Subject: Directional valve for our manifolds

Hello,

We build hydraulic manifolds for presses and handling machines. We need a solenoid-operated directional control valve with four ports and three positions, to start, stop and reverse one cylinder. We would take 20,000 a year at up to 130 euros each.

It bolts to an ISO 4401 size 05 pad with four M6 bolts. Stations are close together, so please stay within 315 mm long, 78 mm wide and 125 mm above the pad. One fitter holds it in place while starting the bolts, so 6.5 kg is the limit.

It must pass 100 L/min out and back at 280 bar, losing no more than 10 bar per path at full opening. The shared tank line can reach 160 bar. The oil is mineral, 32 cSt, filtered to 25 microns. With power off the valve must return to rest by itself, shut the pump line and relieve both cylinder lines, so that our load-holding valves close. Several valves share a pump, so each may leak at most 0.1 L/min at rest.

Our outputs give 24 V DC, sometimes 10% less, and 1.5 A at most. The valve may be held on for a whole shift at 50 °C. Machines are hosed down: IP65. One cable, 7 to 13 mm thick, comes in through an M20 x 1.5 entry from either end. A light must show which direction is live.

If power fails, a fitter must be able to shift the valve both ways with a plain rod and no more than 150 N. An electrician must be able to change a burnt-out coil without draining oil or undoing wires.

You are hydraulics machinists. Your budget covers one set of moulds for the electrical parts, and your test bench has no time for adjusting valves one by one.

Regards,
Purchasing, manifold division

---

**What the spool has to be pushed against**

The hardest moment is not full opening but the first crack, when 280 bar is shared by two narrow edges while 100 L/min still flows. Each jet then runs at √(2 × 14 MPa / 870) = 179 m/s and carries 870 × 0.00167 × 179 = 260 N of momentum. It leaves at about 69 degrees to the axis, so each edge pulls the spool shut with 93 N, or 186 N for both.

The supply allows 1.5 A at 24 V. From a coil that fits a 78 mm station I estimate 130 N of pull when hot. A plain spool will therefore not shift at the limit.

**One stage, with a spool that turns the jet**

A small pilot valve shifting a large spool would solve the force. It also means two matched spools, two bodies and a need for pilot pressure. At 130 euros I prefer one stage.

The remedy is in the spool's tank necks. Each is a bucket of R3 followed by a 30 degree ramp, which sends the jet back along the axis. If the jet keeps 0.6 of its speed, it returns 0.6 × cos 30° × 260 = 135 N, leaving about 51 N. This costs only a turned profile.

**Stroke, overlap and centring**

The spool runs in an 18 mm bore and moves 3 mm each way. Its lands are 10.4 mm wide over galleries of 8, so they overlap by 1.2 mm at each edge and open by 1.8. That gives π × 18 × 1.8 = 102 mm² per edge, and about 3 bar lost there at 100 L/min.

At rest the play of 0.008 mm on diameter leaks about 0.03 L/min past both lands with the spool central, and 2.5 times that, 0.08, with it against one side. Small notches on the tank edges relieve A and B while P stays shut.

Each centring spring holds a washer against a shoulder of the body. The spool's shoulders are the same distance apart, 64 mm, so the centre is set by machining and nobody adjusts it. The springs are 7 N/mm: 4 mm of preload gives 28 N, and full stroke 49 N.

**Keeping 160 bar of tank pressure off the pins**

A dry solenoid needs a sliding seal on each push pin. At 160 bar a 5.9 mm pin is pushed out with 16 × 27.3 = 437 N, far beyond the coil. So the armatures run in oil, inside pressure-tight tubes, and the pressure balances. Flats on the spool, notches in the washers, a hole in the pole piece and slots in the armature let the oil move.

Each tube is 31 mm outside and 23 inside. At 160 bar its bore sees √3 × 16 × 31² / (31² − 23²) = 62 MPa. A non-magnetic ring of 304 stainless between a pole piece and a sleeve of 430 makes the flux cross the working gap. The three are beam-welded, then bored and honed as one. The armature enters a rim on the pole 0.8 mm into its stroke, just before the edges open at 1.2, so the pull is high when the jet starts. A 0.3 mm brass shim stops it from sticking.

The end plug goes in with its rubber seals, so welding it would burn them. The sleeve's lip is rolled into a groove in the plug instead. The end force is 16 × 415 = 6.6 kN, or 26 MPa across the lip's root.

**A coil that unplugs**

The coil slides over the dry outside of the tube and is held by one nut. Two pins in a moulded shroud enter a socket in the body's end face, so the same movement connects it. O-rings at the coil's face and under the nut keep water out.

The winding has 1,692 turns of 0.5 mm wire, 20.8 ohms, so it draws 24 / 20.8 = 1.15 A cold. A steel shell and two washers carry the flux round it, and thermoset resin (BMC) is moulded round them and takes heat to the outside. Both ends use the same tube and coil, which is how one set of moulds suffices.

The terminal box sits on top of the body, narrowed to leave the bolts free. It has an M20 entry at each end, one for the gland and one for a blanking plug. Light guides in the lid stand over the places of two lamps on the board.

**Shifting by hand**

A 2 mm steel plunger in each end plug closes 4 mm of free travel, then pushes armature, pin and spool through 3 mm. Its seal sits in the plug, held by a pressed brass bush, so the tank pressure finds only 2 mm to push on. Its outer end stands in a 6 mm bore, 0.7 mm below the plug's face, so it takes a rod to press it. A rod of 4 to 5.5 mm covers the plunger and can follow it in.

**Making 20,000 bodies and 40,000 ends**

The body is ductile iron GJS-600, sand-cast with the five galleries and the tank bridge in one core. Cutting them from a solid block would take ring grooves deep in the bore and cross drillings with plugs; the price rules that out. The casting needs draft and rounded corners, and its metering edges are machined. Open bays in both flanks save iron.

The spool is bearing steel, turned, notched while soft, hardened and ground. Pole pieces, plugs, armatures, plungers and seal bushes are turned. Washers and shims are stamped, push pins and coil pins headed. Bobbin, socket, nut and lid are moulded in glass-filled nylon, and the box is die-cast aluminium. Gaskets are cut with a steel-rule die.

O-rings, back-up rings, PTFE guide rings, socket contacts, warning signs, screws, gland and blanking plug are bought.

**Order of assembly**

The spool goes into the washed body, then the wired sockets drop into their wells. Gasket, box, board and earth screw follow, and the leads are connected. Each end plug takes its back-up ring, O-ring, bush and plunger from its inner end. Each tube is closed on the bench with shim, armature, bias spring and plug inside, and then gets its push pin and thread O-ring. Washers, springs and tubes go into the body, then coils, O-rings and nuts. Gland, blanking plug and lid close the box. The valve is tested and the port seals are fitted.

**Check against the request**

*Size and mass:* met. It is 286 mm long over the nuts, 70 wide, 111.4 high over the lid screws, and about 5.9 kg, against 315, 78, 125 and 6.5 kg.

*Pad:* met, with bolts at 54 x 46 and ports of 11 mm.

*Pressure:* to be tested. I estimate 160 MPa in the body's webs at 315 bar. The most stressed place in the tube is the R0.8 bend of the rolled lip, roughly 210 MPa at 160 bar, so it needs a pulse test.

*Shifting at 100 L/min and 280 bar:* to be tested. 1.5 mm into the stroke, the flow force of 51 N, the centring spring's 38 N and the bias springs' difference of 3 N make 92 N, against 130 N. At 10% low voltage the pull falls to about 130 × 0.81 = 105 N, which is thin: if friction takes the 13 N left, the winding must draw more of the 1.5 A. If much less oil returns than goes out, the ramp helps less and the flow limit drops. How far must be worked out from the cylinder's area ratio, which we have to ask of the buyer.

*Pressure loss:* to be tested; the edge takes 3 of the 10 bar, and the cored passages add to it.

*Rest position:* met once centred: 1.2 mm of overlap shuts P, and the notches relieve A and B. *Return to it:* to be tested; the spring's 49 N must free a spool with 0.008 mm of play after a whole shift under pressure, in oil filtered only to 25 microns. If it sticks, we must ask for finer filtering. *Leak:* to be tested; it is 0.08 L/min by calculation, but grows with the cube of the spool's play, which matching must therefore keep under 0.0086 mm.

*Supply current:* met, 1.15 A of the 1.5 allowed. *A whole shift at 50 °C:* to be tested; the coils will run hot, and the winding's temperature must first be worked out against what its wire, the nylon bobbin and the NBR seals stand. The coils can burn a fitter who reaches for the plunger, so each coil carries a hot-surface warning sign, glued on top near its outer end.

*IP65:* to be tested. *Cable entries:* met, M20 x 1.5 at both ends, with a gland for 7 to 13 mm. *Light:* not shown yet; the model has the guides, but not the lamps or the circuit that must light one with each coil.

*Hand shifting within 150 N:* to be tested. The centring spring needs 49 N and the far armature's bias spring 12 N, 61 N in all. With a 5.95 mm plunger that carries its own seal, each bar in the tank line would add 2.8 N, so even without flow the limit would be reached at about 30 bar. Such a plunger can't be made much thinner, because its seal groove already leaves a 3.5 mm core. The seal therefore sits in the end plug, round a steel plunger of 2 mm. With 160 bar in the tank line the jets share only 120 bar, so 1.5 mm into the stroke the push is 51 × √(120 / 280) = 33 N of flow force, 38 + 11 N of springs and 16 × 3.1 = 50 N of pressure, 132 N in all; whether the other 18 N cover the seal's friction must be tested.

*Coil change:* met, without opening the oil or the wiring. It needs 80 mm of free room beyond the valve's end. A faulty tube is replaced whole, because its plug is rolled in for good.

*No adjusting, one set of moulds:* met.

*Price:* not costed; that must be done before release, against the 130 euros. The single stage, the cored body and the identical ends serve it.

design.py (build123d, millimetres) builds the pieces and their assembly, and ends with product, the parts list, where each made piece names the folder of its shop programs. Its other words: bodies: what moves as one, the first standing still; joins: how the copies of a body hold; joints: a tree, each at 0 in the pose drawn; flexible: thin and springy; stops: copies that meet at the end of a range; followers: pushed along until they touch; springs: their two ends; order: each copy with the way it comes from, and how far; show: about six seconds of the product at work; part_of: the larger machine; yearly: how many are made in a year; spec: the ratings, loads, sizes and flows of such a product; harnesses: wires and cables with their ends, holds and runs, cut to length. Part 1 of 2:

FILE: design.py
"""Solenoid directional control valve, NG10: four ways, three positions, spring-centred, 24 V DC."""
from math import cos, radians, sin, tan

from build123d import *


# Body: x along the spool, y across, z up from the mounting face
BODY_L, BODY_W, BODY_H = 97, 70, 67
END_X, AXIS_H = BODY_L / 2, 35
BOLT_X, BOLT_Y, BOLT_D = 27, 23, 6.8  # ISO 4401-05, for M6
PORT_P, PORT_AB, PORT_T = (0, 16.7), (10.3, 1.6), (23.8, -9.5)  # ISO 4401-05, from the middle of the bolts
PORT_D, PORT_DEPTH, P_DEPTH = 11, 12, 18
RECESS_D, RECESS_DEPTH = 15.7, 1.4  # grips an O-ring 12.42 x 1.78
LEDGE_H, LEDGE_DRAFT, BAY_R, CAST_R = 31, 1.5, 3, 2
BAY = [(11.5, 29.5), (20.5, 24), (23, 17), (31, 17), (33.5, 24.5), (40.5, BODY_W / 2)]  # from the rib round a bolt to the end wall
EDGE_BREAK, PORT_BREAK = 0.3, 0.2  # chamfers on the cut edges, clear of the coils' seal grooves
SEAT_D, SEAT_H = 11, 30  # spot faces for the bolt heads
BORE_D, BORE_MOUTH_D, SHOULDER_X = 18, 18.6, 32
GALLERY_D, GALLERY_W, GALLERY_PITCH = 26, 7, 12
METER_W = 8  # galleries A and B, between their machined metering edges
LEG_W, LEG_H, P_LEG_H = 13, 14, 18  # cored legs from the galleries to the ports
BRIDGE_W, BRIDGE_H = 16, 60  # joins the two tank galleries
TUBE_THREAD, PITCH, TUBE_TAP_DEPTH = 27, 1.5, 13.5  # M27 x 1.5
TUBE_SEAT_D, TUBE_SEAT_DEPTH, SEAT_MOUTH_D = 27.6, 3.5, 28.4  # seat of the tube's seal and its lead-in
LEAD_R, LEAD_D, LEAD_MOUTH_D = 23, 11, 12.2  # hole for the coil's plug
WELL_X, WELL_L, WELL_W, WELL_R = 37.5, 11, 13, 3  # well of the coil's socket, open to the box
WELL_DEPTH = BODY_H - AXIS_H - LEAD_R + LEAD_D / 2
BOX_SCREW_X, BOX_SCREW_Y, BOX_TAP_DEPTH, BOX_DRILL_DEPTH = 9, 16.5, 8, 10.5  # M4

# Spool and centring
STROKE, OVERLAP = 3, 1.2
SPOOL_D, NECK_D, NECK_R, STUB_D, SPOOL_END = BORE_D - 0.008, 10, 1, 9, 41  # matched to the honed bore
LAND_W, BUCKET_R, RAMP_ANGLE, LEAD_IN = METER_W + 2 * OVERLAP, 3, 30, 0.5
LAND_IN, LAND_OUT = GALLERY_PITCH - LAND_W / 2, GALLERY_PITCH + LAND_W / 2
RAMP_X, RAMP_D = LAND_OUT + BUCKET_R * (1 + sin(radians(RAMP_ANGLE))), NECK_D + 2 * BUCKET_R * (1 - cos(radians(RAMP_ANGLE)))
GUIDE_X = RAMP_X + (SPOOL_D - RAMP_D) / 2 / tan(radians(RAMP_ANGLE))
BALANCE_W, BALANCE_DEPTH = 0.4, 0.3
BALANCE_X = [GALLERY_PITCH + side * x for side in (-1, 1) for x in (1.8, 2.7, 3.6)]  # three in each length that seals when shifted
NOTCH_W, NOTCH_DEPTH, NOTCH_X = 2, 0.5, 16.4
GUIDE_AF, VENT_W, STUB_R, CENTRE_D = 16, 8, 0.5, 2.5
WASHER_D, WASHER_BORE, WASHER_T, STAR_N, STAR_D, STAR_R = 24, 10, 1.5, 6, 7, 10.8
SPRING_D, SPRING_WIRE, SPRING_COILS, SPRING_L, SPRING_FREE = 14, 1.6, 5, 25, 29

# Core tube: z outward from the body's end face
TUBE_D, TUBE_BORE, CHAMFER = 31, 23, 0.5
NOSE_L, RELIEF_W, RELIEF_D, THREAD_LEAD = 11, 3, 24.2, 1.2
POCKET_D, POCKET_Z = 15, SHOULDER_X + WASHER_T + SPRING_L - END_X
POLE_Z, RIM_H = 34, 2.5  # the armature enters the rim, and pulls hardest, as the metering edges open
FLATS_AF, FLATS_Z, FLATS_W = 27, 18, 14
PIN_D, PIN_BORE, OIL_D, OIL_R = 5.9, 6, 2.5, 5.8
SHIM_D, SHIM_BORE, SHIM_T, ARM_W, ARM_R = 9.5, 6.5, 0.3, 1.5, TUBE_BORE / 2 - 0.2
RING_L, SPIGOT_L, SLIP = 9.5, 12.2, 0.04
ARMATURE_D, ARMATURE_L, ARMATURE_EDGE, SLOT_W, SLOT_DEPTH = TUBE_BORE - 0.3, 32, 0.2, 3, 4
BAND_D, BAND_SEAT_D, BAND_W, BAND_SEAT_W, BAND_Z = TUBE_BORE - SLIP, 19.9, 3.9, 4.1, (8, 24)  # guide rings, ISO 10766
ARMATURE_Z, FREE_TRAVEL = POLE_Z + SHIM_T + STROKE, 4
BIAS_D, BIAS_WIRE, BIAS_COILS, BIAS_FREE, BIAS_SEAT_D, BIAS_SEAT = 7, 0.7, 9, 26, 7.5, 12
PIN_Z, RING_Z, PLUG_Z = SPOOL_END - END_X, POLE_Z + RIM_H, ARMATURE_Z + ARMATURE_L + FREE_TRAVEL
SLEEVE_Z = RING_Z + RING_L
PIN_L, SLEEVE_L = ARMATURE_Z - PIN_Z, PLUG_Z + SPIGOT_L - SLEEVE_Z
PLUG_L, NUT_THREAD, PLUG_GROOVE_D, PLUG_GROOVE_W, PLUG_SEAL_Z = 20.7, 30, 19.8, 2.7, 3
LIP_D, LAND_LEAD, CRIMP_D, CRIMP_W = 30, 1, 20.4, 4  # the sleeve's lip holds the plug
CREST_L, CREST_R = 1, 0.8  # the plug's crest, which the lip is rolled round
ROLLED_D, ROLLED_L = 24.8, 3.5
MOUTH_D, MOUTH_EDGE, MOUTH_ANGLE = 24, 0.3, 15  # the plug's O-ring clears the open lip, then meets a lead-in to ISO 3601-2
MOUTH_L = (MOUTH_D - TUBE_BORE) / 2 / tan(radians(MOUTH_ANGLE))
PLUNGER_D, PLUNGER_BORE, PLUNGER_L, HEAD_D, HEAD_SEAT_D, HEAD_T = 2, 2.05, 20, 10, 10.5, 2
ROD_BORE, ROD_BORE_Z = 6, 12  # lets the fitter's rod follow the plunger
SEAL_BORE, SEAL_W, SEAL_Z, BACKUP_T, BUSH_L = 4.5, 2.1, 6.5, 1, 3.2  # the plunger's seal, in the end plug
BUSH_Z, THROAT_Z = SEAL_Z - SEAL_W / 2 - BUSH_L, SEAL_Z + SEAL_W / 2 + BACKUP_T

# Coil: z outward from the body's end face, y toward the terminal box
COIL_W, COIL_H, COIL_L = 69.6, 68, 80.5
FACET_Z, WAIST_Z, WAIST_W, WAIST_H, WAIST_FLAT, COIL_END = 3, 69.5, 67.5, 66, 30, 39  # square, octagon, small square
COIL_BORE, CASING_BORE, DRAFT = 31.3, 32, 1
YOKE_Z, YOKE_D, YOKE_BORE, FLUX_D, FLUX_T, BOBBIN_L = 3, 62, 56.4, 58.3, 5, 56
BOBBIN_Z, YOKE_L, FLUX_SEAT_D = YOKE_Z + FLUX_T, BOBBIN_L + 2 * FLUX_T, FLUX_D + 0.2
INLET_D, INLETS = 10, [(45, 22), (135, 44), (225, 22), (315, 44)]  # the resin's ways through the yoke: angle, z
FLANGE_D, FLANGE_T, THICK_FLANGE_T, FLANGE_TAPER, BARREL_D = 55.8, 1.6, 3, 0.2, 34
BARREL_R, BARREL_MOUTH_R = 0.7, 2  # inside and outside of the corners between barrel and flanges
GATE_FLAT = 0.6  # sinks the gate's vestige, on the bobbin and the lamp window
WINDING_L = BOBBIN_L - THICK_FLANGE_T - FLANGE_T
WINDING_D, TURNS, WIRE_D = 53.6, 18 * 94, 0.5  # 18 layers, 20.8 ohms
TOWER_L, TOWER_W, TOWER_H, TOWER_HOLE, PIN_SEAT = 13.8, 4.4, 3, 1.49, 4  # the pins grip by their knurl
SLIT_X, SLIT_W, SLIT_Y, WRAP_L = 4.4, 1.2, 16.7, 1.5  # lead-in and lead-out of the wire
GAP_W, GAP_Y, GAP_R = TOWER_L + 0.4, LEAD_R - TOWER_W / 2 - 0.1, 2  # the flux washer's notch for the tower
COIL_PIN_D, COIL_PIN_X, COIL_PIN_OUT, COIL_PIN_TIP, COLLAR_D, COLLAR_T = 1.5, 1.8, 10.5, 0.3, 2.5, 0.8
COIL_PIN_L = COIL_PIN_OUT + BOBBIN_Z - TOWER_H + PIN_SEAT
COLLAR_Z = COIL_PIN_L - PIN_SEAT - COLLAR_T
SHROUD_D, SHROUD_L, SHROUD_BORE, SHROUD_FLOOR, SHROUD_LEAD = LEAD_D - 0.2, 11, 8.1, 5.2, 0.6
FACE_GROOVE_D, FACE_GROOVE_W, FACE_GROOVE_DEPTH = 59, 2.1, 1.15  # stretches its ring 2%
NUT_SEAL_D, NUT_SEAL_DEPTH = 34.2, 2.5  # squeezes its ring 20% on the tube
CORING_R, CORING_D, CORING_DEPTH = 37.5, 8, 24
NUT_D, NUT_L, NUT_RIM_D, NUT_NECK, NUT_BAND, NUT_GRIP = 40, 14, 35, 1, 2.5, 11
NUT_SEAT_D, NUT_TIP_D, FLUTES, FLUTE_W, FLUTE_DEPTH = 38, 33, 32, 2.3, 1.6
NUT_MOUTH_D, NUT_MOUTH_L = 31.6, 4.5  # clears the tube's shoulder and lip
SIGN_W, SIGN_T, SIGN_R, SIGN_Z = 25, 0.3, 1.5, 60  # hot-surface warning, on top of the coil

# Coil socket: z outward from its front face, y toward the terminal box
SOCKET_Z, SOCKET_PLAY, SOCKET_CORNER, SOCKET_WALL = -11.5, 0.15, 2, 1.7
SOCKET_T = END_X + SOCKET_Z - (WELL_X - WELL_L / 2) - SOCKET_PLAY
SOCKET_H, STAY_W, STAY_T, CHANNEL_W, SOCKET_NOSE_D, SOCKET_NOSE_L = 15, 6, 2.5, 6.6, 7.8, 5.4
CONTACT_D, CONTACT_L, CONTACT_LIP_D, CONTACT_LIP, CONTACT_DEPTH, TAIL_D, TAIL_L = 2.5, 7.1, 3, 0.4, 5.5, 1.3, 2
CONTACT_HOLE = CONTACT_D - 0.02  # the contacts grip by their barb

# Terminal box: z up from the body's top
BOX = [(15.5, 24.5), (23.5, 15), (30.5, 15), (33, 20), (47, 20)]  # a quarter of its outline, waisted to clear the bolts
BOX_H, BOX_R = 37, 2
ROOM, ROOM_R, ROOT_R = [(14, 21.5), (22, 12), (32.5, 12), (34.5, 13.5), (40.5, 13.5)], 3, 0.8
GASKET_T, GASKET_GAP, GASKET_W, FLOOR_Z, PAD_D, EYE_D = 1, 0.8, 3, 3.8, 7.5, 8
ENTRY_THREAD, ENTRY_Z, ENTRY_X, ENTRY_FACE_D = 20, 21, 46.2, 28  # M20 x 1.5
BOARD_L, BOARD_W, BOARD_T, BOARD_Z, BOSS_D = 50, 22, 1.6, 9, 7
BOARD_HOLES, LAMPS = [(-12.5, 6.5), (12.5, 6.5)], [(-12, 0), (12, 0)]  # the lid fits either way round
RISER_X, RISER_D = 34.5, 8  # way of the sockets' leads through the floor
EARTH_AT, EARTH_Z, EARTH_D = (0, 16), 12, 8
LID_T, LID_SCREW_X, LID_SCREW_Y, LID_PAD_D = 3, 43.3, 16.3, 5.6
FOAM_T, LID_GAP, RIB_L, RIB_W, RIB_H, RIB_Y = 3, 2, 74, 1.8, 7, 9.7
LID_TAP_DEPTH, LID_DRILL_DEPTH = 8, 10  # M3
PLATE_L, PLATE_W, PLATE_T, LAMP_D, WINDOW_D, WINDOW_T = 40, 24, 0.5, 5, 9, 1
STEM_D, STEM_L = 4.4, 19.5  # ends just over the lamp
LID_Z = BOX_H + LID_GAP
LEAD_CUT = 32  # free length of a socket's lead

BASE = (Align.CENTER, Align.CENTER, Align.MIN)


def slope(degrees):
    return tan(radians(degrees))


def four(x, y):
    return [(x, y), (-x, y), (-x, -y), (x, -y)]


BOLTS, BOX_SCREWS, LID_SCREWS = four(BOLT_X, BOLT_Y), four(BOX_SCREW_X, BOX_SCREW_Y), four(LID_SCREW_X, LID_SCREW_Y)
PORT_A, PORT_B, PORT_TA, PORT_TB = WORK_PORTS = [(side * x, y) for x, y in (PORT_AB, PORT_T) for side in (-1, 1)]
WELLS, RISERS, POLES = [[(-x, 0), (x, 0)] for x in (WELL_X, RISER_X, COIL_PIN_X)]
END_FACES = [Plane((side * END_X, 0, AXIS_H), x_dir=(0, side, 0), z_dir=(side, 0, 0)) for side in (-1, 1)]


def turned(*steps):
    """A round solid about z, through its (diameter, z) corners."""
    with BuildPart() as solid:
        with BuildSketch(Plane.XZ):
            Polygon(*[(d / 2, z) for d, z in steps], align=None)
        revolve(axis=Axis.Z)
    return solid.part


def ring(outside, bore, length):
    with BuildPart() as solid:
        with BuildSketch():
            Circle(outside / 2)
            Circle(bore / 2, mode=Mode.SUBTRACT)
        extrude(amount=length)
    return solid.part


def outline(quarter, radius, inset=0):
    """A rounded outline from its first quarter."""
    half = [(x, y) for x, y in quarter[::-1]] + [(-x, y) for x, y in quarter]
    with BuildSketch() as sketch:
        Polygon(*half, *[(-x, -y) for x, y in half], align=None)
        fillet(sketch.vertices(), radius)
        if inset:
            offset(amount=-inset)
    return sketch.sketch


def bolt_bays():
    """What the sand keeps free on both flanks, above the bolting ledge."""
    wall_x, edge = BAY[-1]
    side = BAY + [(wall_x + 4, edge + 6)]
    with BuildPart() as bays:
        with BuildSketch() as plan:
            Polygon(*side, *[(-x, y) for x, y in side[::-1]], align=None)
            fillet(plan.vertices().filter_by_position(Axis.Y, 0, edge - 1), BAY_R)
        extrude(amount=BODY_H + 10)
        split(bisect_by=Plane((0, edge, LEDGE_H), z_dir=(0, slope(LEDGE_DRAFT), 1)))
        ledge = bays.faces().sort_by(Axis.Z)[0]
        fillet(ledge.edges().sort_by(Axis.Y)[:-1], CAST_R)
        mirror(about=Plane.XZ)
    return bays.part


def gallery(x, width, port_y, leg_h):
    """A cored ring round the bore, with its leg toward the port."""
    with BuildPart() as core:
        with BuildSketch(Plane.YZ.offset(x)):
            with Locations((0, AXIS_H)):
                Circle(GALLERY_D / 2)
            SlotArc(Edge.make_line((0, AXIS_H), (port_y, leg_h)), LEG_W)
        extrude(amount=width / 2, both=True)
        fillet(core.faces().filter_by(Axis.X).edges(), CAST_R)
    return core.part


def galleries():
    """T, A, P, B and T, and the bridge over them from T to T."""
    span = 4 * GALLERY_PITCH
    with BuildPart() as bridge:
        with BuildSketch(Plane.XZ):
            with Locations((0, AXIS_H)):
                RectangleRounded(span + GALLERY_W, 2 * (BRIDGE_H - AXIS_H), GALLERY_W + BAY_R)
                RectangleRounded(span - GALLERY_W, 2 * (BRIDGE_H - AXIS_H - GALLERY_W), BAY_R, mode=Mode.SUBTRACT)
        extrude(amount=BRIDGE_W / 2, both=True)
        fillet(bridge.faces().filter_by(Axis.Y).edges(), CAST_R)
        split(bisect_by=Plane.XY.offset(AXIS_H))
    with BuildPart() as core:
        add(bridge.part)
        add(gallery(0, GALLERY_W, PORT_P[1], P_LEG_H))
        for side in (-1, 1):
            add(gallery(side * GALLERY_PITCH, METER_W, PORT_AB[1], LEG_H))
            add(gallery(side * 2 * GALLERY_PITCH, GALLERY_W, PORT_T[1], LEG_H))
    return core.part


def tapped(size, pitch, tap_depth, drill_depth):
    """A blind tapped hole, from z = 0 downward."""
    return turned((0, 0), (0, -drill_depth), (size - pitch, -drill_depth), (size - pitch, -tap_depth), (size, -tap_depth), (size, 0))


def make_body():
    with BuildPart() as body:
        Box(BODY_L, BODY_W, BODY_H, align=BASE)
        add(bolt_bays(), mode=Mode.SUBTRACT)
        ends, levels = body.faces().sort_by(Axis.X), body.faces().sort_by(Axis.Z)
        chamfer([edge for face in (ends[0], ends[-1], levels[0], levels[-1]) for edge in face.edges()], EDGE_BREAK)
        add(galleries(), mode=Mode.SUBTRACT)
        with Locations(Plane.YZ.shift_origin((0, 0, AXIS_H))):  # spool bore
            Cylinder(BORE_D / 2, BODY_L, mode=Mode.SUBTRACT)
        chamber = tapped(TUBE_THREAD, PITCH, TUBE_TAP_DEPTH, END_X - SHOULDER_X)
        with Locations(*END_FACES):  # tube ports and plug holes
            add(chamber, mode=Mode.SUBTRACT)
            CounterSinkHole(TUBE_SEAT_D / 2, SEAT_MOUTH_D / 2, TUBE_SEAT_DEPTH, 60)
            with Locations((0, 0, SHOULDER_X - END_X)):  # lead-in for the spool
                CounterSinkHole(BORE_D / 2, BORE_MOUTH_D / 2, 1, 60)
            with Locations((0, LEAD_R)):
                CounterSinkHole(LEAD_D / 2, LEAD_MOUTH_D / 2, END_X - WELL_X, 90)
        with Locations(PORT_P, *WORK_PORTS):  # mounting face
            Cylinder(RECESS_D / 2, RECESS_DEPTH, align=BASE, mode=Mode.SUBTRACT)
            Cylinder(PORT_D / 2, PORT_DEPTH, align=BASE, mode=Mode.SUBTRACT)
        with Locations(PORT_P):
            Cylinder(PORT_D / 2, P_DEPTH, align=BASE, mode=Mode.SUBTRACT)
        screw_hole = tapped(4, 0.7, BOX_TAP_DEPTH, BOX_DRILL_DEPTH)
        with Locations((0, 0, BODY_H)):  # top
            with Locations(*BOLTS):
                CounterBoreHole(BOLT_D / 2, SEAT_D / 2, BODY_H - SEAT_H)
            with Locations(*BOX_SCREWS):
                add(screw_hole, mode=Mode.SUBTRACT)
        with BuildSketch(Plane.XY.offset(BODY_H)):  # wells of the coil sockets
            with Locations(*WELLS):
                RectangleRounded(WELL_L, WELL_W, WELL_R)
        extrude(amount=-WELL_DEPTH, mode=Mode.SUBTRACT)
        rims = body.edges().filter_by(GeomType.CIRCLE).filter_by_position(Axis.Z, -1, RECESS_DEPTH + 1)
        bolt_rims, port_rims, recess_rims = rims.group_by(SortBy.RADIUS)
        chamfer(bolt_rims, EDGE_BREAK)
        chamfer(port_rims + recess_rims.group_by(Axis.Z)[0], PORT_BREAK)
    return body.part


def make_spool():
    # each tank neck is a bucket and a ramp: it turns the jet along the axis, which cancels most of the flow force
    corner_d = RAMP_D - 2 * (RAMP_X - LAND_OUT) * slope(RAMP_ANGLE)
    with BuildPart() as spool:
        add(turned((0, 0), (NECK_D, 0), (NECK_D, LAND_IN), (SPOOL_D, LAND_IN), (SPOOL_D, LAND_OUT), (corner_d, LAND_OUT),
                   (SPOOL_D, GUIDE_X), (SPOOL_D, SHOULDER_X - LEAD_IN), (SPOOL_D - 2 * LEAD_IN * slope(30), SHOULDER_X),
                   (STUB_D, SHOULDER_X), (STUB_D, SPOOL_END - CHAMFER), (STUB_D - 2 * CHAMFER, SPOOL_END),
                   (CENTRE_D, SPOOL_END), (0, SPOOL_END - CENTRE_D / 2 / slope(30))))
        for z, radius in ((LAND_IN, NECK_R), (LAND_OUT, BUCKET_R), (SHOULDER_X, STUB_R)):
            step = spool.edges().filter_by(GeomType.CIRCLE).filter_by_position(Axis.Z, z - 0.01, z + 0.01)
            fillet(step.sort_by(SortBy.RADIUS)[0], radius)
        groove = ring(BORE_D + 1, BORE_D - 2 * BALANCE_DEPTH, BALANCE_W)
        with Locations(*[(0, 0, x - BALANCE_W / 2) for x in BALANCE_X]):  # balancing grooves
            add(groove, mode=Mode.SUBTRACT)
        for side in (-1, 1):
            with BuildSketch(Plane.XZ.offset(side * (BORE_D / 2 - NOTCH_DEPTH))):  # bleed notch from A or B to T
                SlotArc(Edge.make_line((0, NOTCH_X), (0, NOTCH_X + NOTCH_W)), NOTCH_W)
            extrude(amount=side * NOTCH_W, mode=Mode.SUBTRACT)
            with BuildSketch(Plane.XZ.offset(side * GUIDE_AF / 2)):  # flat that vents the tube to T
                with Locations((0, (GUIDE_X + SHOULDER_X) / 2)):
                    Rectangle(BORE_D, VENT_W)
            extrude(amount=side * BORE_D, mode=Mode.SUBTRACT)
        mirror(about=Plane.XY)
    return spool.part


def make_stop_washer():
    with BuildPart() as washer:
        add(ring(WASHER_D, WASHER_BORE, WASHER_T))
        with PolarLocations(STAR_R, STAR_N):  # oil notches
            Hole(STAR_D / 2)
    return washer.part


def make_centring_spring():
    # the room that its coils take
    return ring(SPRING_D, SPRING_D - 2 * SPRING_WIRE, SPRING_L)


def rod(d, length, edge):
    with BuildPart() as solid:
        Cylinder(d / 2, length, align=BASE)
        chamfer(solid.edges().filter_by(GeomType.CIRCLE), edge)
    return solid.part


def make_push_pin():
    return rod(PIN_D, PIN_L, CHAMFER)


def make_shim():
    with BuildPart() as shim:
        with BuildSketch() as blank:
            Circle(SHIM_D / 2)
            with PolarLocations(ARM_R / 2, 3):  # arms that centre it in the tube, too narrow to cover the oil hole
                SlotOverall(ARM_R, ARM_W)
            fillet([v for v in blank.vertices() if v.Y and v.distance_to((0, 0, 0)) < SHIM_D], ARM_W / 2)
            Circle(SHIM_BORE / 2, mode=Mode.SUBTRACT)
        extrude(amount=SHIM_T)
    return shim.part


def make_armature():
    seat = ring(TUBE_BORE, BAND_SEAT_D, BAND_SEAT_W)
    with BuildPart() as armature:
        add(rod(ARMATURE_D, ARMATURE_L, ARMATURE_EDGE))
        with Locations(*[(0, 0, z - BAND_SEAT_W / 2) for z in BAND_Z]):  # seats of the guide rings
            add(seat, mode=Mode.SUBTRACT)
        with Locations((0, 0, ARMATURE_L)):  # seat of the bias spring
            Hole(BIAS_SEAT_D / 2, BIAS_SEAT)
        with BuildSketch():  # oil slots, which pass under the rings
            with Locations((0, ARMATURE_D / 2), (0, -ARMATURE_D / 2)):
                Rectangle(SLOT_W, 2 * SLOT_DEPTH)
        extrude(amount=ARMATURE_L, mode=Mode.SUBTRACT)
    return armature.part


def make_bias_spring():  # keeps armature and pin on the spool and pushes the override plunger out
    # the room that its coils take
    return ring(BIAS_D, BIAS_D - 2 * BIAS_WIRE, BIAS_SEAT + FREE_TRAVEL)


def make_pole_piece():
    with BuildPart() as pole:
        add(turned((POCKET_D, -NOSE_L), (TUBE_THREAD - 2 * THREAD_LEAD, -NOSE_L), (TUBE_THREAD, THREAD_LEAD - NOSE_L),
                   (TUBE_THREAD, -RELIEF_W), (RELIEF_D, -RELIEF_W), (RELIEF_D, 0), (TUBE_D, 0), (TUBE_D, RING_Z),
                   (TUBE_BORE, RING_Z), (TUBE_BORE, POLE_Z), (PIN_BORE, POLE_Z), (PIN_BORE, POCKET_Z), (POCKET_D, POCKET_Z)))
        with Locations((OIL_R, 0, POLE_Z)):  # oil hole
            Hole(OIL_D / 2, POLE_Z - POCKET_Z)
        with Locations(*[(0, side * (FLATS_AF + TUBE_D) / 2, FLATS_Z) for side in (-1, 1)]):  # spanner flats
            Box(TUBE_D, TUBE_D, FLATS_W, mode=Mode.SUBTRACT)
    return pole.part


def make_gap_ring():
    return ring(TUBE_D, TUBE_BORE, RING_L)


def sleeve_blank():
    knee = SLEEVE_L - CRIMP_W
    return turned((TUBE_BORE, 0), (TUBE_D, 0), (TUBE_D, knee - LAND_LEAD), (LIP_D, knee), (LIP_D, SLEEVE_L),
                  (MOUTH_D + 2 * MOUTH_EDGE, SLEEVE_L), (MOUTH_D, SLEEVE_L - MOUTH_EDGE / slope(30)),
                  (MOUTH_D, knee - CREST_L), (TUBE_BORE, knee - CREST_L - MOUTH_L))


def make_tube_sleeve():
    knee = SLEEVE_L - CRIMP_W
    with BuildPart() as sleeve:
        add(sleeve_blank())
        split(bisect_by=Plane.XY.offset(knee), keep=Keep.BOTTOM)
        add(turned((CRIMP_D, knee), (LIP_D, knee), (ROLLED_D, knee + ROLLED_L), (ROLLED_D, SLEEVE_L),
                   (CRIMP_D, SLEEVE_L)))  # the lip, rolled into the plug's groove
        rims = sleeve.edges().filter_by(GeomType.CIRCLE).filter_by_position(Axis.Z, knee - 0.01, knee + 0.01)
        fillet(rims.sort_by(SortBy.RADIUS)[1], CREST_R)
    return sleeve.part


def make_end_plug():
    spigot, crest, knee = TUBE_BORE - SLIP, MOUTH_D - SLIP, SPIGOT_L - CRIMP_W
    with BuildPart() as plug:
        add(turned((HEAD_SEAT_D, 0), (spigot - 2 * CHAMFER, 0), (spigot, CHAMFER),
                   (spigot, knee - CREST_L - MOUTH_L), (crest, knee - CREST_L), (crest, knee),  # fills the sleeve's lead-in and backs its lip
                   (CRIMP_D, knee), (CRIMP_D, SPIGOT_L), (NUT_THREAD, SPIGOT_L),
                   (NUT_THREAD, PLUG_L - THREAD_LEAD), (NUT_THREAD - 2 * THREAD_LEAD, PLUG_L), (ROD_BORE, PLUG_L),
                   (ROD_BORE, ROD_BORE_Z), (PLUNGER_BORE, ROD_BORE_Z), (PLUNGER_BORE, THROAT_Z), (SEAL_BORE, THROAT_Z),
                   (SEAL_BORE, HEAD_T + CHAMFER / slope(30)), (SEAL_BORE + 2 * CHAMFER, HEAD_T), (HEAD_SEAT_D, HEAD_T)))
        add(Pos(0, 0, PLUG_SEAL_Z - PLUG_GROOVE_W / 2) * ring(TUBE_D, PLUG_GROOVE_D, PLUG_GROOVE_W), mode=Mode.SUBTRACT)  # seal groove
        rims = plug.edges().filter_by(GeomType.CIRCLE).filter_by_position(Axis.Z, knee - 0.01, knee + 0.01)
        fillet(rims.sort_by(SortBy.RADIUS)[-1], CREST_R)
    return plug.part


def make_override_plunger():
    with BuildPart() as plunger:
        add(rod(PLUNGER_D, PLUNGER_L, CHAMFER))
        Cylinder(HEAD_D / 2, HEAD_T, align=BASE)
    return plunger.part


def make_seal_bush():  # pressed into the end plug, to keep the plunger's seal there
    return ring(SEAL_BORE + 0.01, PLUNGER_BORE, BUSH_L)


def winding_room(d):
    """What lies between the bobbin's flanges, out to a diameter."""
    flare = FLANGE_TAPER * (d - BARREL_D) / (FLANGE_D - BARREL_D)
    near, far = THICK_FLANGE_T, THICK_FLANGE_T + WINDING_L
    with BuildPart() as room:
        add(turned((BARREL_D, near), (d, near - flare), (d, far + flare), (BARREL_D, far)))
        fillet(room.edges().filter_by(GeomType.CIRCLE).group_by(SortBy.RADIUS)[0], BARREL_R)
    return room.part


def gate_flat(d, height):
    """What a flat for the gate takes off the rim of a flange, at -y."""
    with BuildPart() as segment:
        Cylinder(d / 2, height, align=BASE)
        split(bisect_by=Plane.XZ.offset(d / 2 - GATE_FLAT))
    return segment.part


def make_bobbin():
    mouth = COIL_BORE + BOBBIN_L * slope(DRAFT / 2)
    with BuildPart() as bobbin:
        add(turned((mouth, 0), (FLANGE_D, 0), (FLANGE_D, BOBBIN_L), (mouth, BOBBIN_L), (COIL_BORE, BOBBIN_L / 2)))
        fillet(bobbin.edges().filter_by(GeomType.CIRCLE).group_by(SortBy.RADIUS)[1], BARREL_MOUTH_R)
        add([winding_room(FLANGE_D + 1), gate_flat(FLANGE_D, BOBBIN_L)], mode=Mode.SUBTRACT)
        with BuildSketch():  # tower that holds the pins, in the flux washer's notch
            with Locations((0, LEAD_R)):
                RectangleRounded(TOWER_L, TOWER_W, GAP_R)
        extrude(amount=-TOWER_H)
        with BuildSketch(Plane.XY.offset(THICK_FLANGE_T + BARREL_R)):  # slits that keep the wire's ends clear of turns and steel
            with Locations((-SLIT_X, SLIT_Y), (SLIT_X, SLIT_Y)):
                Rectangle(SLIT_W, FLANGE_D / 2, align=(Align.CENTER, Align.MIN))
        extrude(amount=-THICK_FLANGE_T - BARREL_R - TOWER_H, taper=-DRAFT, mode=Mode.SUBTRACT)
        with Locations(*[(x, LEAD_R, -TOWER_H) for x, _ in POLES]):  # blind seats of the pins
            Cylinder(TOWER_HOLE / 2, PIN_SEAT + 0.2, align=BASE, mode=Mode.SUBTRACT)
    return bobbin.part


def make_winding():
    """The turns, with their start and finish led through the slits and wrapped round the pins."""
    slit, wrap = THICK_FLANGE_T / 2, -TOWER_H - COLLAR_T - WRAP_L / 2
    with BuildPart() as winding:
        add(winding_room(WINDING_D))
        for side, y in ((1, SLIT_Y + WIRE_D), (-1, WINDING_D / 2 - 2 * WIRE_D)):
            x = side * SLIT_X
            with BuildLine() as way:
                FilletPolyline((x, y, THICK_FLANGE_T + WIRE_D), (x, y, slit), (x, LEAD_R, slit), (x, LEAD_R, wrap),
                               (side * COIL_PIN_X, LEAD_R, wrap), radius=WIRE_D)
            with BuildSketch(Plane((x, y, THICK_FLANGE_T + WIRE_D))):
                Circle(WIRE_D / 2)
            sweep(path=way.line)
            with Locations((side * COIL_PIN_X, LEAD_R, wrap)):
                Cylinder(COIL_PIN_D / 2 + WIRE_D, WRAP_L)
                Cylinder(COIL_PIN_D / 2, WRAP_L, mode=Mode.SUBTRACT)
    return winding.part


def make_coil_pin():
    with BuildPart() as pin:
        add(rod(COIL_PIN_D, COIL_PIN_L, COIL_PIN_TIP))
        with Locations((0, 0, COLLAR_Z)):
            Cylinder(COLLAR_D / 2, COLLAR_T, align=BASE)
    return pin.part


def inlets():
    with BuildPart() as holes:
        with Locations(*[Rot(0, 0, angle) * Pos(YOKE_BORE / 2 - 0.6, 0, z) * Rot(0, 90) for angle, z in INLETS]):
            Cylinder(INLET_D / 2, (YOKE_D - YOKE_BORE) / 2 + 1, align=BASE)
    return holes.part


def make_yoke_shell():
    far = YOKE_L - FLUX_T
    with BuildPart() as shell:  # a seat at each end centres a flux washer
        add(turned((FLUX_SEAT_D, 0), (YOKE_D, 0), (YOKE_D, YOKE_L), (FLUX_SEAT_D, YOKE_L), (FLUX_SEAT_D, far), (YOKE_BORE, far),
                   (YOKE_BORE, FLUX_T), (FLUX_SEAT_D, FLUX_T)))
        add(inlets(), mode=Mode.SUBTRACT)
    return shell.part


def washer_notch():
    with BuildPart() as notch:
        with BuildSketch():
            with Locations((0, GAP_Y)):
                RectangleRounded(GAP_W, FLUX_D / 2, GAP_R, align=(Align.CENTER, Align.MIN))
            Circle(FLUX_SEAT_D / 2, mode=Mode.INTERSECT)
        extrude(amount=FLUX_T)
    return notch.part


def make_flux_washer():
    with BuildPart() as washer:
        add(ring(FLUX_D, COIL_BORE, FLUX_T))
        add(washer_notch(), mode=Mode.SUBTRACT)
    return washer.part


def facet(a, b, c):
    """The plane through three corners, facing away from the coil's middle."""
    a, b, c = Vector(a), Vector(b), Vector(c)
    normal = (b - a).cross(c - a)
    return Plane(a, z_dir=normal if normal.dot(a - Vector(0, 0, COIL_L / 2)) > 0 else -normal)


def coil_block():
    """The faceted outside of the coil."""
    flat, end, part = WAIST_FLAT / 2, COIL_END / 2, FACET_Z / WAIST_Z
    with BuildPart() as block:
        with BuildSketch():
            Rectangle(COIL_W, COIL_H)
        with BuildSketch(Plane.XY.offset(WAIST_Z)):
            Rectangle(WAIST_W, WAIST_H)
        loft()
        with BuildSketch(Plane.XY.offset(WAIST_Z)):
            Rectangle(WAIST_W, WAIST_H)
        with BuildSketch(Plane.XY.offset(COIL_L)):
            Rectangle(COIL_END, COIL_END)
        loft()
        for sx, sy in four(1, 1):
            apex = (sx * (COIL_W + (WAIST_W - COIL_W) * part) / 2, sy * (COIL_H + (WAIST_H - COIL_H) * part) / 2, FACET_Z)
            crease = (sx * WAIST_W / 2, sy * flat, WAIST_Z), (sx * flat, sy * WAIST_H / 2, WAIST_Z)
            for tip in (apex, (sx * end, sy * end, COIL_L)):
                split(bisect_by=facet(tip, *crease), keep=Keep.BOTTOM)
    return block.part


def coil_pins():
    pin = make_coil_pin()
    return [Pos(x, LEAD_R, -COIL_PIN_OUT) * pin for x, _ in POLES]


def make_coil_casing():
    top, seal, lean = YOKE_Z + YOKE_L, COIL_L - NUT_SEAL_DEPTH, 2 * slope(DRAFT)
    with BuildPart() as casing:
        add(coil_block())
        add(turned((0, 0), (CASING_BORE + YOKE_Z * lean, 0), (CASING_BORE, YOKE_Z), (YOKE_D, YOKE_Z), (YOKE_D, top), (CASING_BORE, top),
                   (CASING_BORE + (seal - top) * lean, seal), (NUT_SEAL_D, seal), (NUT_SEAL_D, COIL_L), (0, COIL_L)),
            mode=Mode.SUBTRACT)  # room of the yoke, tube bore and seat of the nut's seal
        add(ring(FACE_GROOVE_D + 2 * FACE_GROOVE_W, FACE_GROOVE_D, FACE_GROOVE_DEPTH), mode=Mode.SUBTRACT)
        with BuildSketch():  # cored corners
            with PolarLocations(CORING_R, 4, start_angle=45):
                Circle(CORING_D / 2)
        extrude(amount=CORING_DEPTH, taper=2 * DRAFT, mode=Mode.SUBTRACT)
        tip, bore = SHROUD_D - SHROUD_L * lean / 2, SHROUD_BORE - (SHROUD_L - SHROUD_FLOOR) * lean / 2
        # shroud that guards the pins and keys the coil
        add(Pos(0, LEAD_R) * turned((0, 0), (SHROUD_D, 0), (tip, SHROUD_LEAD - SHROUD_L), (tip - 2 * SHROUD_LEAD, -SHROUD_L),
                                    (SHROUD_BORE, -SHROUD_L), (bore, -SHROUD_FLOOR), (0, -SHROUD_FLOOR)))
        # resin round the winding, in the yoke's inlets and in the washers' notches
        add([Pos(0, 0, BOBBIN_Z) * winding_room(YOKE_BORE), Pos(0, 0, YOKE_Z) * inlets()])
        add([Pos(0, 0, z) * washer_notch() for z in (YOKE_Z, top - FLUX_T)])
        with Locations((0, LEAD_R, BOBBIN_Z - TOWER_H / 2)):  # room of the tower; what creeps into slits and slip fits is left out
            Box(GAP_W, 2 * (LEAD_R - GAP_Y), TOWER_H, mode=Mode.SUBTRACT)
        add([Pos(0, 0, BOBBIN_Z) * make_winding(), *coil_pins()], mode=Mode.SUBTRACT)
    return casing.part


def make_coil_socket():
    top, tip = SOCKET_H - LEAD_D / 2, SOCKET_NOSE_D - SOCKET_NOSE_L * slope(DRAFT)
    with BuildPart() as socket:
        with BuildSketch():
            with Locations((0, top)):
                Rectangle(WELL_W - 2 * SOCKET_PLAY, SOCKET_H, align=(Align.CENTER, Align.MAX))
        extrude(amount=-SOCKET_T, taper=DRAFT / 2)
        chamfer(socket.faces().sort_by(Axis.Z)[0].edges().filter_by(Axis.Y), SOCKET_CORNER)
        with BuildSketch(Plane.XY.offset(-SOCKET_WALL)):  # channel for the leads
            with Locations((0, -CONTACT_D)):
                Rectangle(CHANNEL_W, SOCKET_H, align=(Align.CENTER, Align.MIN))
        extrude(amount=-SOCKET_T, taper=-DRAFT, mode=Mode.SUBTRACT)
        with BuildSketch():  # stay that bears on the well's wall when the coil is pulled off
            with Locations((0, top)):
                Rectangle(STAY_W, STAY_T, align=(Align.CENTER, Align.MAX))
        extrude(amount=WELL_L - SOCKET_T - 2 * SOCKET_PLAY, taper=DRAFT)
        add(turned((0, 0), (SOCKET_NOSE_D, 0), (tip, SOCKET_NOSE_L - COIL_PIN_TIP), (tip - 2 * COIL_PIN_TIP, SOCKET_NOSE_L),
                   (0, SOCKET_NOSE_L)))  # nose that enters the coil's shroud
        with Locations(*POLES):
            Hole(CONTACT_HOLE / 2)
    return socket.part


def make_coil_nut():
    with BuildPart() as nut:
        add(turned((NUT_THREAD, NUT_MOUTH_L), (NUT_MOUTH_D, NUT_MOUTH_L), (NUT_MOUTH_D, 0), (NUT_SEAT_D, 0), (NUT_SEAT_D, NUT_NECK),
                   (NUT_D, NUT_NECK), (NUT_D - 2 * (NUT_GRIP - NUT_NECK) * slope(2 * DRAFT), NUT_GRIP), (NUT_RIM_D, NUT_GRIP),
                   (NUT_TIP_D, NUT_L), (NUT_THREAD, NUT_L)))
        with BuildSketch(Plane.XY.offset(NUT_GRIP)):
            with PolarLocations(NUT_D / 2, FLUTES):
                Rectangle(2 * FLUTE_DEPTH, FLUTE_W)
        extrude(amount=NUT_BAND - NUT_GRIP, taper=DRAFT, mode=Mode.SUBTRACT)
    return nut.part


def box_room():
    with BuildPart() as room:
        add(Pos(0, 0, BOX_H) * outline(ROOM, ROOM_R))
        extrude(amount=FLOOR_Z - BOX_H, taper=DRAFT)
        with BuildSketch(Plane.XY.offset(BOARD_Z)):  # bosses for the board
            with Locations(*BOARD_HOLES):
                Circle(BOSS_D / 2)
        extrude(amount=FLOOR_Z - BOARD_Z, taper=-3 * DRAFT, mode=Mode.SUBTRACT)
        with BuildSketch(Plane.XY.offset(EARTH_Z)):  # earth boss, tied to the wall
            with Locations(EARTH_AT):
                Circle(EARTH_D / 2)
                Rectangle(EARTH_D, ROOM[0][1] - EARTH_AT[1], align=(Align.CENTER, Align.MIN))
        extrude(amount=FLOOR_Z - EARTH_Z, taper=-3 * DRAFT, mode=Mode.SUBTRACT)
        fillet(room.faces().sort_by(Axis.Z)[0].edges(), ROOT_R)
    return room.part


def box_casting():
    with BuildPart() as box:
        add(Pos(0, 0, BOX_H) * outline(BOX, BOX_R))
        extrude(amount=GASKET_GAP - BOX_H, taper=DRAFT)
        add(box_room(), mode=Mode.SUBTRACT)
        with BuildSketch(Plane.XY.offset(GASKET_GAP)):  # pads that limit the gasket's squeeze
            with Locations(*BOX_SCREWS):
                Circle(PAD_D / 2)
        extrude(amount=-GASKET_GAP, taper=5 * DRAFT)
        with BuildSketch(Plane.XY.offset(GASKET_GAP)):  # lead holes
            with Locations(*RISERS):
                Circle(RISER_D / 2)
        extrude(amount=FLOOR_Z - GASKET_GAP, taper=4 * DRAFT, mode=Mode.SUBTRACT)
    return box.part


def make_terminal_box():
    screw_hole = tapped(3, 0.5, LID_TAP_DEPTH, LID_DRILL_DEPTH)
    with BuildPart() as box:
        add(box_casting())
        with Locations(*[(x, y, BOX_H) for x, y in LID_SCREWS]):
            add(screw_hole, mode=Mode.SUBTRACT)
        for places, d, top in ((BOX_SCREWS, 4.5, FLOOR_Z), (BOARD_HOLES, 3, BOARD_Z), ([EARTH_AT], 4, EARTH_Z)):
            with Locations(*places):
                Cylinder(d / 2, top, align=BASE, mode=Mode.SUBTRACT)
        for side in (-1, 1):  # cable entries
            with Locations(Plane((side * ENTRY_X, 0, ENTRY_Z), z_dir=(side, 0, 0))):
                Cylinder(ENTRY_FACE_D / 2, 2, align=BASE, mode=Mode.SUBTRACT)
                Hole(ENTRY_THREAD / 2, 10)
    return box.part


def make_box_gasket():
    inset = BOX_H * slope(DRAFT)
    with BuildPart() as gasket:
        with BuildSketch():
            add(outline(BOX, BOX_R, inset))
            add(outline(BOX, BOX_R, inset + GASKET_W), mode=Mode.SUBTRACT)
            with Locations(*BOX_SCREWS):  # eyes that locate it on the pads
                Circle(EYE_D / 2 + GASKET_W)
                Circle(EYE_D / 2, mode=Mode.SUBTRACT)
        extrude(amount=GASKET_T)
    return gasket.part


def make_lid_gasket():
    notch = LID_PAD_D / 2 + 0.2
    with BuildPart() as gasket:
        with BuildSketch():
            add(outline(BOX, BOX_R))
            add(outline(ROOM, ROOM_R, 1), mode=Mode.SUBTRACT)
            with Locations(*four(LID_SCREW_X + notch, LID_SCREW_Y + notch)):
                RectangleRounded(4 * notch, 4 * notch, notch, mode=Mode.SUBTRACT)
        extrude(amount=FOAM_T)
    return gasket.part


def make_lid():
    with BuildPart() as lid:
        add(outline(BOX, BOX_R))
        extrude(amount=LID_T, taper=DRAFT)
        with BuildSketch():  # pads that limit the gasket's squeeze
            with Locations(*LID_SCREWS):
                Circle(LID_PAD_D / 2)
        extrude(amount=-LID_GAP)
        with BuildSketch():  # ribs that keep it flat on the gasket
            with Locations((0, -RIB_Y), (0, RIB_Y)):
                SlotOverall(RIB_L, RIB_W)
        extrude(amount=-RIB_H, taper=DRAFT)
        with Locations(*LID_SCREWS):
            Hole(3.4 / 2)
        with BuildSketch(Plane.XY.offset(LID_T)):  # recess for the nameplate
            RectangleRounded(PLATE_L + 0.4, PLATE_W + 0.4, BOX_R)
        extrude(amount=-PLATE_T, mode=Mode.SUBTRACT)
        with Locations(*[(x, y, LID_T - PLATE_T) for x, y in LAMPS]):
            CounterBoreHole(LAMP_D / 2, WINDOW_D / 2 + 0.2, WINDOW_T)
    return lid.part


def make_nameplate():
    with BuildPart() as plate:
        with BuildSketch():
            RectangleRounded(PLATE_L, PLATE_W, BOX_R)
            with Locations(*LAMPS):
                Circle(LAMP_D / 2, mode=Mode.SUBTRACT)
        extrude(amount=PLATE_T)
    return plate.part


def make_lamp_window():
    with BuildPart() as window:
        Cylinder(WINDOW_D / 2, WINDOW_T, align=BASE)
        add(gate_flat(WINDOW_D, WINDOW_T), mode=Mode.SUBTRACT)
        with BuildSketch():  # stem that guides the lamp's light up to the lid
            Circle(STEM_D / 2)
        extrude(amount=-STEM_L, taper=DRAFT)
    return window.part


def make_terminal_board():
    with BuildPart() as board:
        with BuildSketch():
            RectangleRounded(BOARD_L, BOARD_W, BOX_R)
            with Locations(*BOARD_HOLES):
                Circle(3.2 / 2, mode=Mode.SUBTRACT)
        extrude(amount=BOARD_T)
    return board.part


# Bought parts
def make_o_ring(bore, cord):  # drawn round, where it lies squeezed
    with BuildPart() as seal:
        Torus((bore + cord) / 2, cord / 2)
    return seal.part


def make_split_ring(outside, bore, width):  # PTFE, with a slanted cut
    with BuildPart() as split_ring:
        add(ring(outside, bore, width))
        with Locations(Pos(outside / 2, 0, width / 2) * Rot(30)):
            Box(outside, outside / 25, 3 * width, mode=Mode.SUBTRACT)
    return split_ring.part


def make_socket_contact():
    # without the spring clip in its bore and the barb on its shank
    return turned((0, -CONTACT_L - TAIL_L), (TAIL_D, -CONTACT_L - TAIL_L), (TAIL_D, -CONTACT_L), (CONTACT_D, -CONTACT_L), (CONTACT_D, 0),
                  (CONTACT_LIP_D, 0), (CONTACT_LIP_D, CONTACT_LIP), (COIL_PIN_D + 2 * CONTACT_LIP, CONTACT_LIP), (COIL_PIN_D, 0),
                  (COIL_PIN_D, -CONTACT_DEPTH), (0, -CONTACT_DEPTH))


def make_pan_screw(d, length, head_d, head_h):  # ISO 7045
    with BuildPart() as screw:
        Cylinder(head_d / 2, head_h, align=BASE)
        fillet(screw.edges().group_by(Axis.Z)[-1], head_h / 2)
        with BuildSketch(Plane.XY.offset(head_h)):  # cross recess
            Rectangle(d, d / 4)
            Rectangle(d / 4, d)
        extrude(amount=-head_h / 2, mode=Mode.SUBTRACT)
        Cylinder(d / 2, length, align=(Align.CENTER, Align.CENTER, Align.MAX))
    return screw.part


def make_cable_gland():  # M20 x 1.5
    # without its rubber insert and the machine's cable, which together seal it
    with BuildPart() as gland:
        add(turned((13, -8), (ENTRY_THREAD, -8), (ENTRY_THREAD, 0), (23, 0), (23, 22), (16, 27), (13, 27)))
        with BuildSketch(Plane.XY.offset(1), Plane.XY.offset(9)):
            RegularPolygon(24 / 2, 6, major_radius=False)
            Circle(ENTRY_THREAD / 2, mode=Mode.SUBTRACT)
        extrude(amount=6)
    return gland.part


def make_blanking_plug():  # M20 x 1.5
    with BuildPart() as plug:
        add(turned((0, -6), (ENTRY_THREAD, -6), (ENTRY_THREAD, 0), (24, 0), (24, 2), (22, 3), (0, 3)))
        with Locations((0, 0, 3)):
            Box(14, 2, 4, mode=Mode.SUBTRACT)
    return plug.part


def make_warning_sign():
    # without its printed symbol
    with BuildPart() as sign:
        with BuildSketch() as blank:
            Polygon((-SIGN_W / 2, 0), (SIGN_W / 2, 0), (0, SIGN_W * cos(radians(30))), align=None)
            fillet(blank.vertices(), SIGN_R)
        extrude(amount=SIGN_T)
    return sign.part


VALVE = Location((0, 0, BODY_W / 2), (-90, 0, 0))
ENDS = [VALVE * face.location for face in END_FACES]
TOP = VALVE * Pos(0, 0, BODY_H)
ENTRIES = [TOP * Plane((side * ENTRY_X, 0, ENTRY_Z), x_dir=(0, 1, 0), z_dir=(side, 0, 0)).location for side in (-1, 1)]
WASHER_Z, BIAS_Z, SCREW_WASHER_T, WAVE_T = SHOULDER_X - END_X, ARMATURE_Z + ARMATURE_L - BIAS_SEAT, 0.8, 0.5
CONTACT_Z = SOCKET_Z + SOCKET_NOSE_L
COIL_LEAN = (COIL_H - WAIST_H) / 2  # the coil's top falls by this much up to its waist
SIGN_AT = Plane((0, COIL_H / 2 - COIL_LEAN * SIGN_Z / WAIST_Z, SIGN_Z), x_dir=(1, 0, 0), z_dir=(0, WAIST_Z, COIL_LEAN)).location


def both(z, piece):
    return [end * Pos(0, 0, z) * piece for end in ENDS]


def on_top(places, z, piece):
    return [TOP * Pos(x, y, z) * piece for x, y in places]

if __name__ == "__main__":
    flux_washer, contact, port_seal = make_flux_washer(), make_socket_contact(), make_o_ring(12.42, 1.78)
    guide_ring = make_split_ring(BAND_D, BAND_SEAT_D, BAND_W)
    assembly = Compound(children=[
        VALVE * make_body(),  # Body-1
        ENDS[1] * Pos(0, 0, -END_X) * make_spool(),  # Spool-1
        *both(WASHER_Z, make_stop_washer()),  # Stop washer
        *both(WASHER_Z + WASHER_T, make_centring_spring()),  # Centring spring
        *both(0, make_pole_piece()),  # Pole piece
        *both(RING_Z, make_gap_ring()),  # Gap ring
        *both(SLEEVE_Z, make_tube_sleeve()),  # Tube sleeve
        *both(PLUG_Z, make_end_plug()),  # End plug
        *both(PLUG_Z + PLUG_SEAL_Z, make_o_ring(PLUG_GROOVE_D, 2)),  # Plug O-ring
        *both(PIN_Z, make_push_pin()),  # Push pin
        *both(POLE_Z, make_shim()),  # Shim
        *both(ARMATURE_Z, make_armature()),  # Armature
        *[end * Pos(0, 0, ARMATURE_Z + z - BAND_W / 2) * guide_ring for end in ENDS for z in BAND_Z],  # Guide ring
        *both(BIAS_Z, make_bias_spring()),  # Bias spring
        *both(PLUG_Z, make_override_plunger()),  # Override plunger
        *both(PLUG_Z + SEAL_Z, make_o_ring(2, 1.5)),  # Plunger O-ring
        *both(PLUG_Z + THROAT_Z - BACKUP_T, make_split_ring(SEAL_BORE, PLUNGER_BORE, BACKUP_T)),  # Back-up ring
        *both(PLUG_Z + BUSH_Z, make_seal_bush()),  # Seal bush
        *both(-RELIEF_W / 2, make_o_ring(24, 2)),  # Tube O-ring
        *both(BOBBIN_Z, make_bobbin()),  # Bobbin
        *both(BOBBIN_Z, make_winding()),  # Winding
        *[end * pin for end in ENDS for pin in coil_pins()],  # Coil pin
        *both(YOKE_Z, make_yoke_shell()),  # Yoke shell
        *[end * Pos(0, 0, z) * flux_washer for end in ENDS for z in (YOKE_Z, BOBBIN_Z + BOBBIN_L)],  # Flux washer
        *both(0, make_coil_casing()),  # Coil casing
        *both(FACE_GROOVE_DEPTH / 2, make_o_ring(FACE_GROOVE_D, 1.5)),  # Coil O-ring
        *both(0, SIGN_AT * make_warning_sign()),  # Warning sign
        *both(COIL_L - NUT_SEAL_DEPTH / 2, make_o_ring(31, 2)),  # Nut O-ring
        *both(COIL_L, make_coil_nut()),  # Coil nut
        *both(SOCKET_Z, Pos(0, LEAD_R) * make_coil_socket()),  # Coil socket
        *[end * Pos(x, LEAD_R, CONTACT_Z) * contact for end in ENDS for x, _ in POLES],  # Socket contact
        *[VALVE * Pos(x, y, RECESS_DEPTH - 1.78 / 2) * port_seal for x, y in (PORT_P, *WORK_PORTS)],  # Port O-ring
        TOP * Pos(0, 0, (GASKET_GAP - GASKET_T) / 2) * make_box_gasket(),  # Box gasket-1
        TOP * make_terminal_box(),  # Terminal box-1
        *on_top(BOX_SCREWS, FLOOR_Z, make_pan_screw(4, 10, 8, 3.1)),  # Box screw
        TOP * Pos(0, 0, BOARD_Z) * make_terminal_board(),  # Terminal board-1
        *on_top(BOARD_HOLES, BOARD_Z + BOARD_T, make_pan_screw(3, 8, 5.6, 2.4)),  # Board screw
        TOP * Pos(*EARTH_AT, EARTH_Z) * ring(9, 4.3, SCREW_WASHER_T),  # Earth washer-1
        TOP * Pos(*EARTH_AT, EARTH_Z + SCREW_WASHER_T) * ring(9, 4.3, WAVE_T),  # Earth spring washer-1
        TOP * Pos(*EARTH_AT, EARTH_Z + SCREW_WASHER_T + WAVE_T) * make_pan_screw(4, 10, 8, 3.1),  # Earth screw-1
        ENTRIES[0] * make_blanking_plug(),  # Blanking plug-1
        ENTRIES[1] * make_cable_gland(),  # Cable gland-1
        TOP * Pos(0, 0, LID_Z - FOAM_T) * make_lid_gasket(),  # Lid gasket-1
        TOP * Pos(0, 0, LID_Z) * make_lid(),  # Lid-1
        *on_top(LAMPS, LID_Z + LID_T - PLATE_T - WINDOW_T, make_lamp_window()),  # Lamp window
        TOP * Pos(0, 0, LID_Z + LID_T - PLATE_T) * make_nameplate(),  # Nameplate-1
        *on_top(LID_SCREWS, LID_Z + LID_T, make_pan_screw(3, 12, 5.6, 2.4)),  # Lid screw
    ])


def at(place, x=0, y=0, z=0):
    return list((place * Pos(x, y, z)).position)


def slide(name, place, way, low, high, **more):
    return {"name": name, "type": "slide", "on": "frame", "moves": name, "at": place, "axis": [way, 0, 0], "range": [low, high], **more}


def flow(inlet, outlet, bar, opened, shut):
    """Oil from port to port, through the ring gap at a metering edge."""
    return {"of": "mineral oil", "bar": bar, "in": at(VALVE, *inlet, PORT_DEPTH / 2), "out": at(VALVE, *outlet, PORT_DEPTH / 2),
            "open": {"spool": opened}, "shut": {"spool": shut}, "bore": STROKE - OVERLAP}


def made(folder, material, finish, **more):
    return {"folder": folder, "material": material, "finish": finish, **more}


def thread(male, d, start, end):
    return {"male": male, "d": d, "pitch": PITCH, "from": start, "to": end}


CREAM, STEEL, RUBBER = "#e6e3cc paint", "steel", "black rubber"
SIDES = [(1, "left", -1), (2, "right", 1)]  # copy number, name, way out along x
OVERRIDE, P_BAR, T_BAR, COIL_AMPS = FREE_TRAVEL + STROKE, 315, 210, 1.15
